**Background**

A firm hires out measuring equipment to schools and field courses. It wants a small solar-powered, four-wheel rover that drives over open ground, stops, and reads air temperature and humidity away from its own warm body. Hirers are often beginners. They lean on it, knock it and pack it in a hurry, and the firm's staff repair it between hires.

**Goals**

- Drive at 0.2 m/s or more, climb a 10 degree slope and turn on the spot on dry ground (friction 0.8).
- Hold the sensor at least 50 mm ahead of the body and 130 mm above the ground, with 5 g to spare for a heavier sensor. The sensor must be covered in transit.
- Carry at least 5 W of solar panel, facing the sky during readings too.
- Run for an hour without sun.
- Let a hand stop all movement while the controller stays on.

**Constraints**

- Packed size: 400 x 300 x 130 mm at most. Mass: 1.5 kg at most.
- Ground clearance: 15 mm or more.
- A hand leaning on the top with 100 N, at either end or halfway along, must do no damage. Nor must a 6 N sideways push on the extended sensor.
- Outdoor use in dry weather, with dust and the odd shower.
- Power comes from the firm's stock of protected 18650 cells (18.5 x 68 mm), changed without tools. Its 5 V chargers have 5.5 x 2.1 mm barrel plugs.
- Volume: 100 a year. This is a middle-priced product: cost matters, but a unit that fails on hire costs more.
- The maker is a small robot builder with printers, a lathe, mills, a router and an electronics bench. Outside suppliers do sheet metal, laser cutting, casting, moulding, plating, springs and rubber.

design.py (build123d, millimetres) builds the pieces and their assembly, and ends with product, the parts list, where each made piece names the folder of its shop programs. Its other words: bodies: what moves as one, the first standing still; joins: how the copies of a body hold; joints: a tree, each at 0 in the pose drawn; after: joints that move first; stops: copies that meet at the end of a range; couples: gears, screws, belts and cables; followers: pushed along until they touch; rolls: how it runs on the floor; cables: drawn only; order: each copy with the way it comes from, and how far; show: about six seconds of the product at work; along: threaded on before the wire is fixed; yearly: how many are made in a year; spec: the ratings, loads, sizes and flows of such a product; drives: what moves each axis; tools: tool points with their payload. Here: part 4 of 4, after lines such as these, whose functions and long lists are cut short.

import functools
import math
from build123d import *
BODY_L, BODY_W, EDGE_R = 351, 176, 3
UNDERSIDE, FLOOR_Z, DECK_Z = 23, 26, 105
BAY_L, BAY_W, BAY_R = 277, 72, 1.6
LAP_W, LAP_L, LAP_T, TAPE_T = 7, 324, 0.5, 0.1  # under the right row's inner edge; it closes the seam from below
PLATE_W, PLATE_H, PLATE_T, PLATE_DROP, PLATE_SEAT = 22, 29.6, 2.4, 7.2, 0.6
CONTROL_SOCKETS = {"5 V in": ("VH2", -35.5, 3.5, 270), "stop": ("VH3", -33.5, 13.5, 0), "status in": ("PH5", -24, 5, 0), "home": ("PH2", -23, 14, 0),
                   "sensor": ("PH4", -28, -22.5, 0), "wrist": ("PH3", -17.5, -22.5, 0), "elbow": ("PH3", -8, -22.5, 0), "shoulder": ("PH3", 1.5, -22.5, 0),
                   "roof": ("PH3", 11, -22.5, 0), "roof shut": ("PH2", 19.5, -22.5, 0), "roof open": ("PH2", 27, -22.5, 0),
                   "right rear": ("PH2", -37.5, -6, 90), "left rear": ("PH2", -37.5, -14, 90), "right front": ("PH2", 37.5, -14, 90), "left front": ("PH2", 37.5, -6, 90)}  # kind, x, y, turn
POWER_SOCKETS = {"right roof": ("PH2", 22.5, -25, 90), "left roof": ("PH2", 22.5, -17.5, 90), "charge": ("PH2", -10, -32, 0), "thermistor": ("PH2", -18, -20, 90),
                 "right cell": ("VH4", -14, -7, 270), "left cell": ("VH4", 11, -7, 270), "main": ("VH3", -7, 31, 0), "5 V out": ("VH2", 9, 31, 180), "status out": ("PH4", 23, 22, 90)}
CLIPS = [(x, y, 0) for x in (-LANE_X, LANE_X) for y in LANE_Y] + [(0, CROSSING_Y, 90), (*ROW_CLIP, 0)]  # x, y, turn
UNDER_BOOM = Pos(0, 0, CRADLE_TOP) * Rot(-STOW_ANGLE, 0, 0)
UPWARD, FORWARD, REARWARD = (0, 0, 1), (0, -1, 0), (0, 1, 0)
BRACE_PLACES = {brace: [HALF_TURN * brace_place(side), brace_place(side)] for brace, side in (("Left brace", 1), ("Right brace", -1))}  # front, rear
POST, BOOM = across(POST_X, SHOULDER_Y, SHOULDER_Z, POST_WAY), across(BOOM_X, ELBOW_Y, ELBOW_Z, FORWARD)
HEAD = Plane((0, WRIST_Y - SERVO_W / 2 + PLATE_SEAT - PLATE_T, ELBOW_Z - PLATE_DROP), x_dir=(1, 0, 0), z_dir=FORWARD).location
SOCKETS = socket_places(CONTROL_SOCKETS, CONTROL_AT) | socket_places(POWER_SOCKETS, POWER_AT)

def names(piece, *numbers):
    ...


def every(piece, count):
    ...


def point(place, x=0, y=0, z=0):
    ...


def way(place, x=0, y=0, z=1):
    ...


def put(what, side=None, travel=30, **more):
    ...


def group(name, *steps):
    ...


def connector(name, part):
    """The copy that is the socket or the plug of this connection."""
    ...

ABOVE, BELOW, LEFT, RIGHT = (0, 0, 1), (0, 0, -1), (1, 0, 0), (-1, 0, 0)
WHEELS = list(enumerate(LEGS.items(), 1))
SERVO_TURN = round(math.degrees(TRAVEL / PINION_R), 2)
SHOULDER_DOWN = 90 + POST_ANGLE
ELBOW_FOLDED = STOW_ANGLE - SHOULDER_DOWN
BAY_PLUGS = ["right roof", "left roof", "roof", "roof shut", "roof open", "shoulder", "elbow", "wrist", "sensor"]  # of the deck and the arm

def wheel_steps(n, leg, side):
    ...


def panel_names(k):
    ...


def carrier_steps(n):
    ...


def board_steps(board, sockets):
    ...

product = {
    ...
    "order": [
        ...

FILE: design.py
        group("cradle", put("Cradle-1"), put("Cradle magnet-1", way(UNDER_BOOM)), put("Cradle pad-1", ABOVE), put(["Limit switch-3", "Limit lever-3"], LEFT),
              put(names("Switch screw", 5, 6), LEFT), put(names("Switch nut", 5, 6), RIGHT)),
        board_steps("control board", CONTROL_SOCKETS), board_steps("power board", POWER_SOCKETS),
        put(every("Standoff", 8) + every("Cable clip", len(CLIPS)) + ["Bumper-1"], ABOVE, 80), put(names("Floor screw", *range(5, 13)), BELOW),
        *[put(f"@{board} board", path=[[0, 0, 20], [x, 0, 0], [0, 0, 60]]) for board, x in (("control", -6), ("power", 6))], put(every("Board screw", 8), ABOVE),
        put(every("Cell strap", 2), ABOVE, 80), put("@cradle", ABOVE, 80), put(every("Fitting screw", 4), BELOW), put("Thermistor-1", REARWARD, 10),
        *[put([f"Cell holder-{n}", f"Cell contacts-{n}"], path=[[-3 * side, 0, 0], [0, 0, 80]]) for n, side in ((1, -1), (2, 1))],
        put([connector(name, "plug") for name in SOCKETS if name not in BAY_PLUGS], ABOVE, 70),
        # The deck with the roof, on the bench
        *[group(f"{end} rail", put(f"Rail frame-{n}"), put(names("Insert", 2 * n - 1, 2 * n), BELOW, 10), *[put(slider, path=[[0, 0, -15], [0, 50 * e, 0]]) for slider in every(kind, 2)],
                put(f"Guide rod-{n}", LEFT, 175), put(f"End batten-{n}", path=[[0, 0, -20], [0, -20 * e, 0]]),
                *[put(f"{brace}-{n}", way(places[n - 1]), 20) for brace, places in BRACE_PLACES.items()])
          for n, end, e, kind in ((1, "front", -1, "Rack slider"), (2, "rear", 1, "Plain slider"))],
        group("roof drive", put("Roof bracket-1"), put(["Base servo-2", "Base servo output-2"], BELOW), put("Servo collar-2", ABOVE), put(names("Servo screw", 3, 4), BELOW),
              *[put([f"Limit switch-{n}", f"Limit lever-{n}"], ABOVE) for n in (1, 2)], put(every("Switch screw", 4), BELOW), put(every("Switch nut", 4), ABOVE),
              put("Horn-4", ABOVE), put("Pinion-1", ABOVE), put("Horn screw-3", ABOVE)),
        group("deck", put("Deck-1"), put(every("Deck bearer", 2), BELOW), put("@front rail", BELOW), put("@rear rail", BELOW), put(every("Frame screw", 4), ABOVE), *carrier_steps(1), *carrier_steps(2),
              put("@roof drive", BELOW, 70), put(every("Bracket screw", 2), BELOW),
              *[put(panel_names(k), ABOVE) for k in range(1, 7)],  # the servo has run the bare carriers shut, and the panels are taped on against a 0.2 shim in the seam
              put("Lap strip-1", path=[[LAP_W + 1, 0, 0], [0, 0, 20]]), *[put(f"Cable tie-{n}", in_place="tied") for n in (1, 2)]),
        put("@deck", ABOVE, 90), put(names("Floor screw", *range(13, 17)), BELOW),
        # The arm, and through the open bay the last plugs and the cells
        group("head", put("Sensor plate-1"), put("Sensor board-1", FORWARD), put("Sensor cover-1", FORWARD), put(["Arm servo-2", "Arm servo output-2"], REARWARD), put("Horn-3", LEFT)),
        group("boom", put("Boom-1"), put("Boom magnet-1", BELOW, 10)),
        group("elbow", put("Elbow yoke-1"), put(["Arm servo-1", "Arm servo output-1"], RIGHT, 40), put("Horn-2", path=[[3, 0, 0], [0, -20, 0]]),
              put("@boom", FORWARD), put("Elbow sleeve-1", LEFT), put("Elbow screw-1", LEFT), put("@head", RIGHT), put("Horn screw-2", LEFT)),
        group("post", put("Post-1"), put("Pivot bush-1", LEFT), put("Horn-1", RIGHT)),
        group("arm", put("Shoulder fork-1"), put(names("Clinch nut", 5, 6), ABOVE), put("@post", ABOVE), put("Servo collar-1", ABOVE),
              put(["Base servo-1", "Base servo output-1"], RIGHT), put(every("Servo screw", 2), RIGHT), put("Horn screw-1", LEFT), put("Pivot pin-1", LEFT), put("Pivot clip-1", FORWARD, 20),
              put("@elbow", LEFT), put(every("Yoke screw", 2), way(POST, y=-1, z=0))),
        put("@arm", path=[[0, 0, 45], [16, 0, 0], [0, 0, 60]]), put(names("Floor screw", 17, 18), BELOW),
        put([connector(name, "plug") for name in BAY_PLUGS], ABOVE, 80),
        *[put(f"Cell-{n}", path=[[0, 0, 26], [-12 * side, 0, 0], [0, 0, 60]]) for n, side in ((1, -1), (2, 1))],
        *[step for n, (leg, (side, _)) in WHEELS for step in wheel_steps(n, leg, side)],
    ],
    "show": [
        {"move": {"wrist": -40}, "seconds": 0.3}, {"move": {"wrist": 35, "elbow": 20}, "seconds": 0.4},
        {"move": {"shoulder": SHOULDER_DOWN, "elbow": ELBOW_FOLDED, "wrist": 0}, "seconds": 1.8}, {"move": {"roof": SERVO_TURN}, "seconds": 1},
        {"move": {"roll": 250}, "seconds": 1},
        {"move": {"roof": 0}, "seconds": 1}, {"move": {"shoulder": 0, "elbow": 0}, "seconds": 1.6},
    ],
    "spec": {
        "grams": 1100, "volts": 5, "size": [260, 415, 172],
        # A hand that leans on the deck, at its end and beside the bay, and the push on the head at which the rover skids away
        "loads": [{"on": "Deck-1", "newtons": 100, "way": list(BELOW), "at": [0, (BAY_L + BODY_L) / 4, DECK_Z]},
                  {"on": "Deck-1", "newtons": 100, "way": list(BELOW), "at": [BAY_W / 2 + 9, 0, DECK_Z]},
                  {"on": "Sensor plate-1", "newtons": 6, "way": list(RIGHT), "at": point(HEAD, PLATE_W / 2, 0, -PLATE_T / 2)}],
    },
}
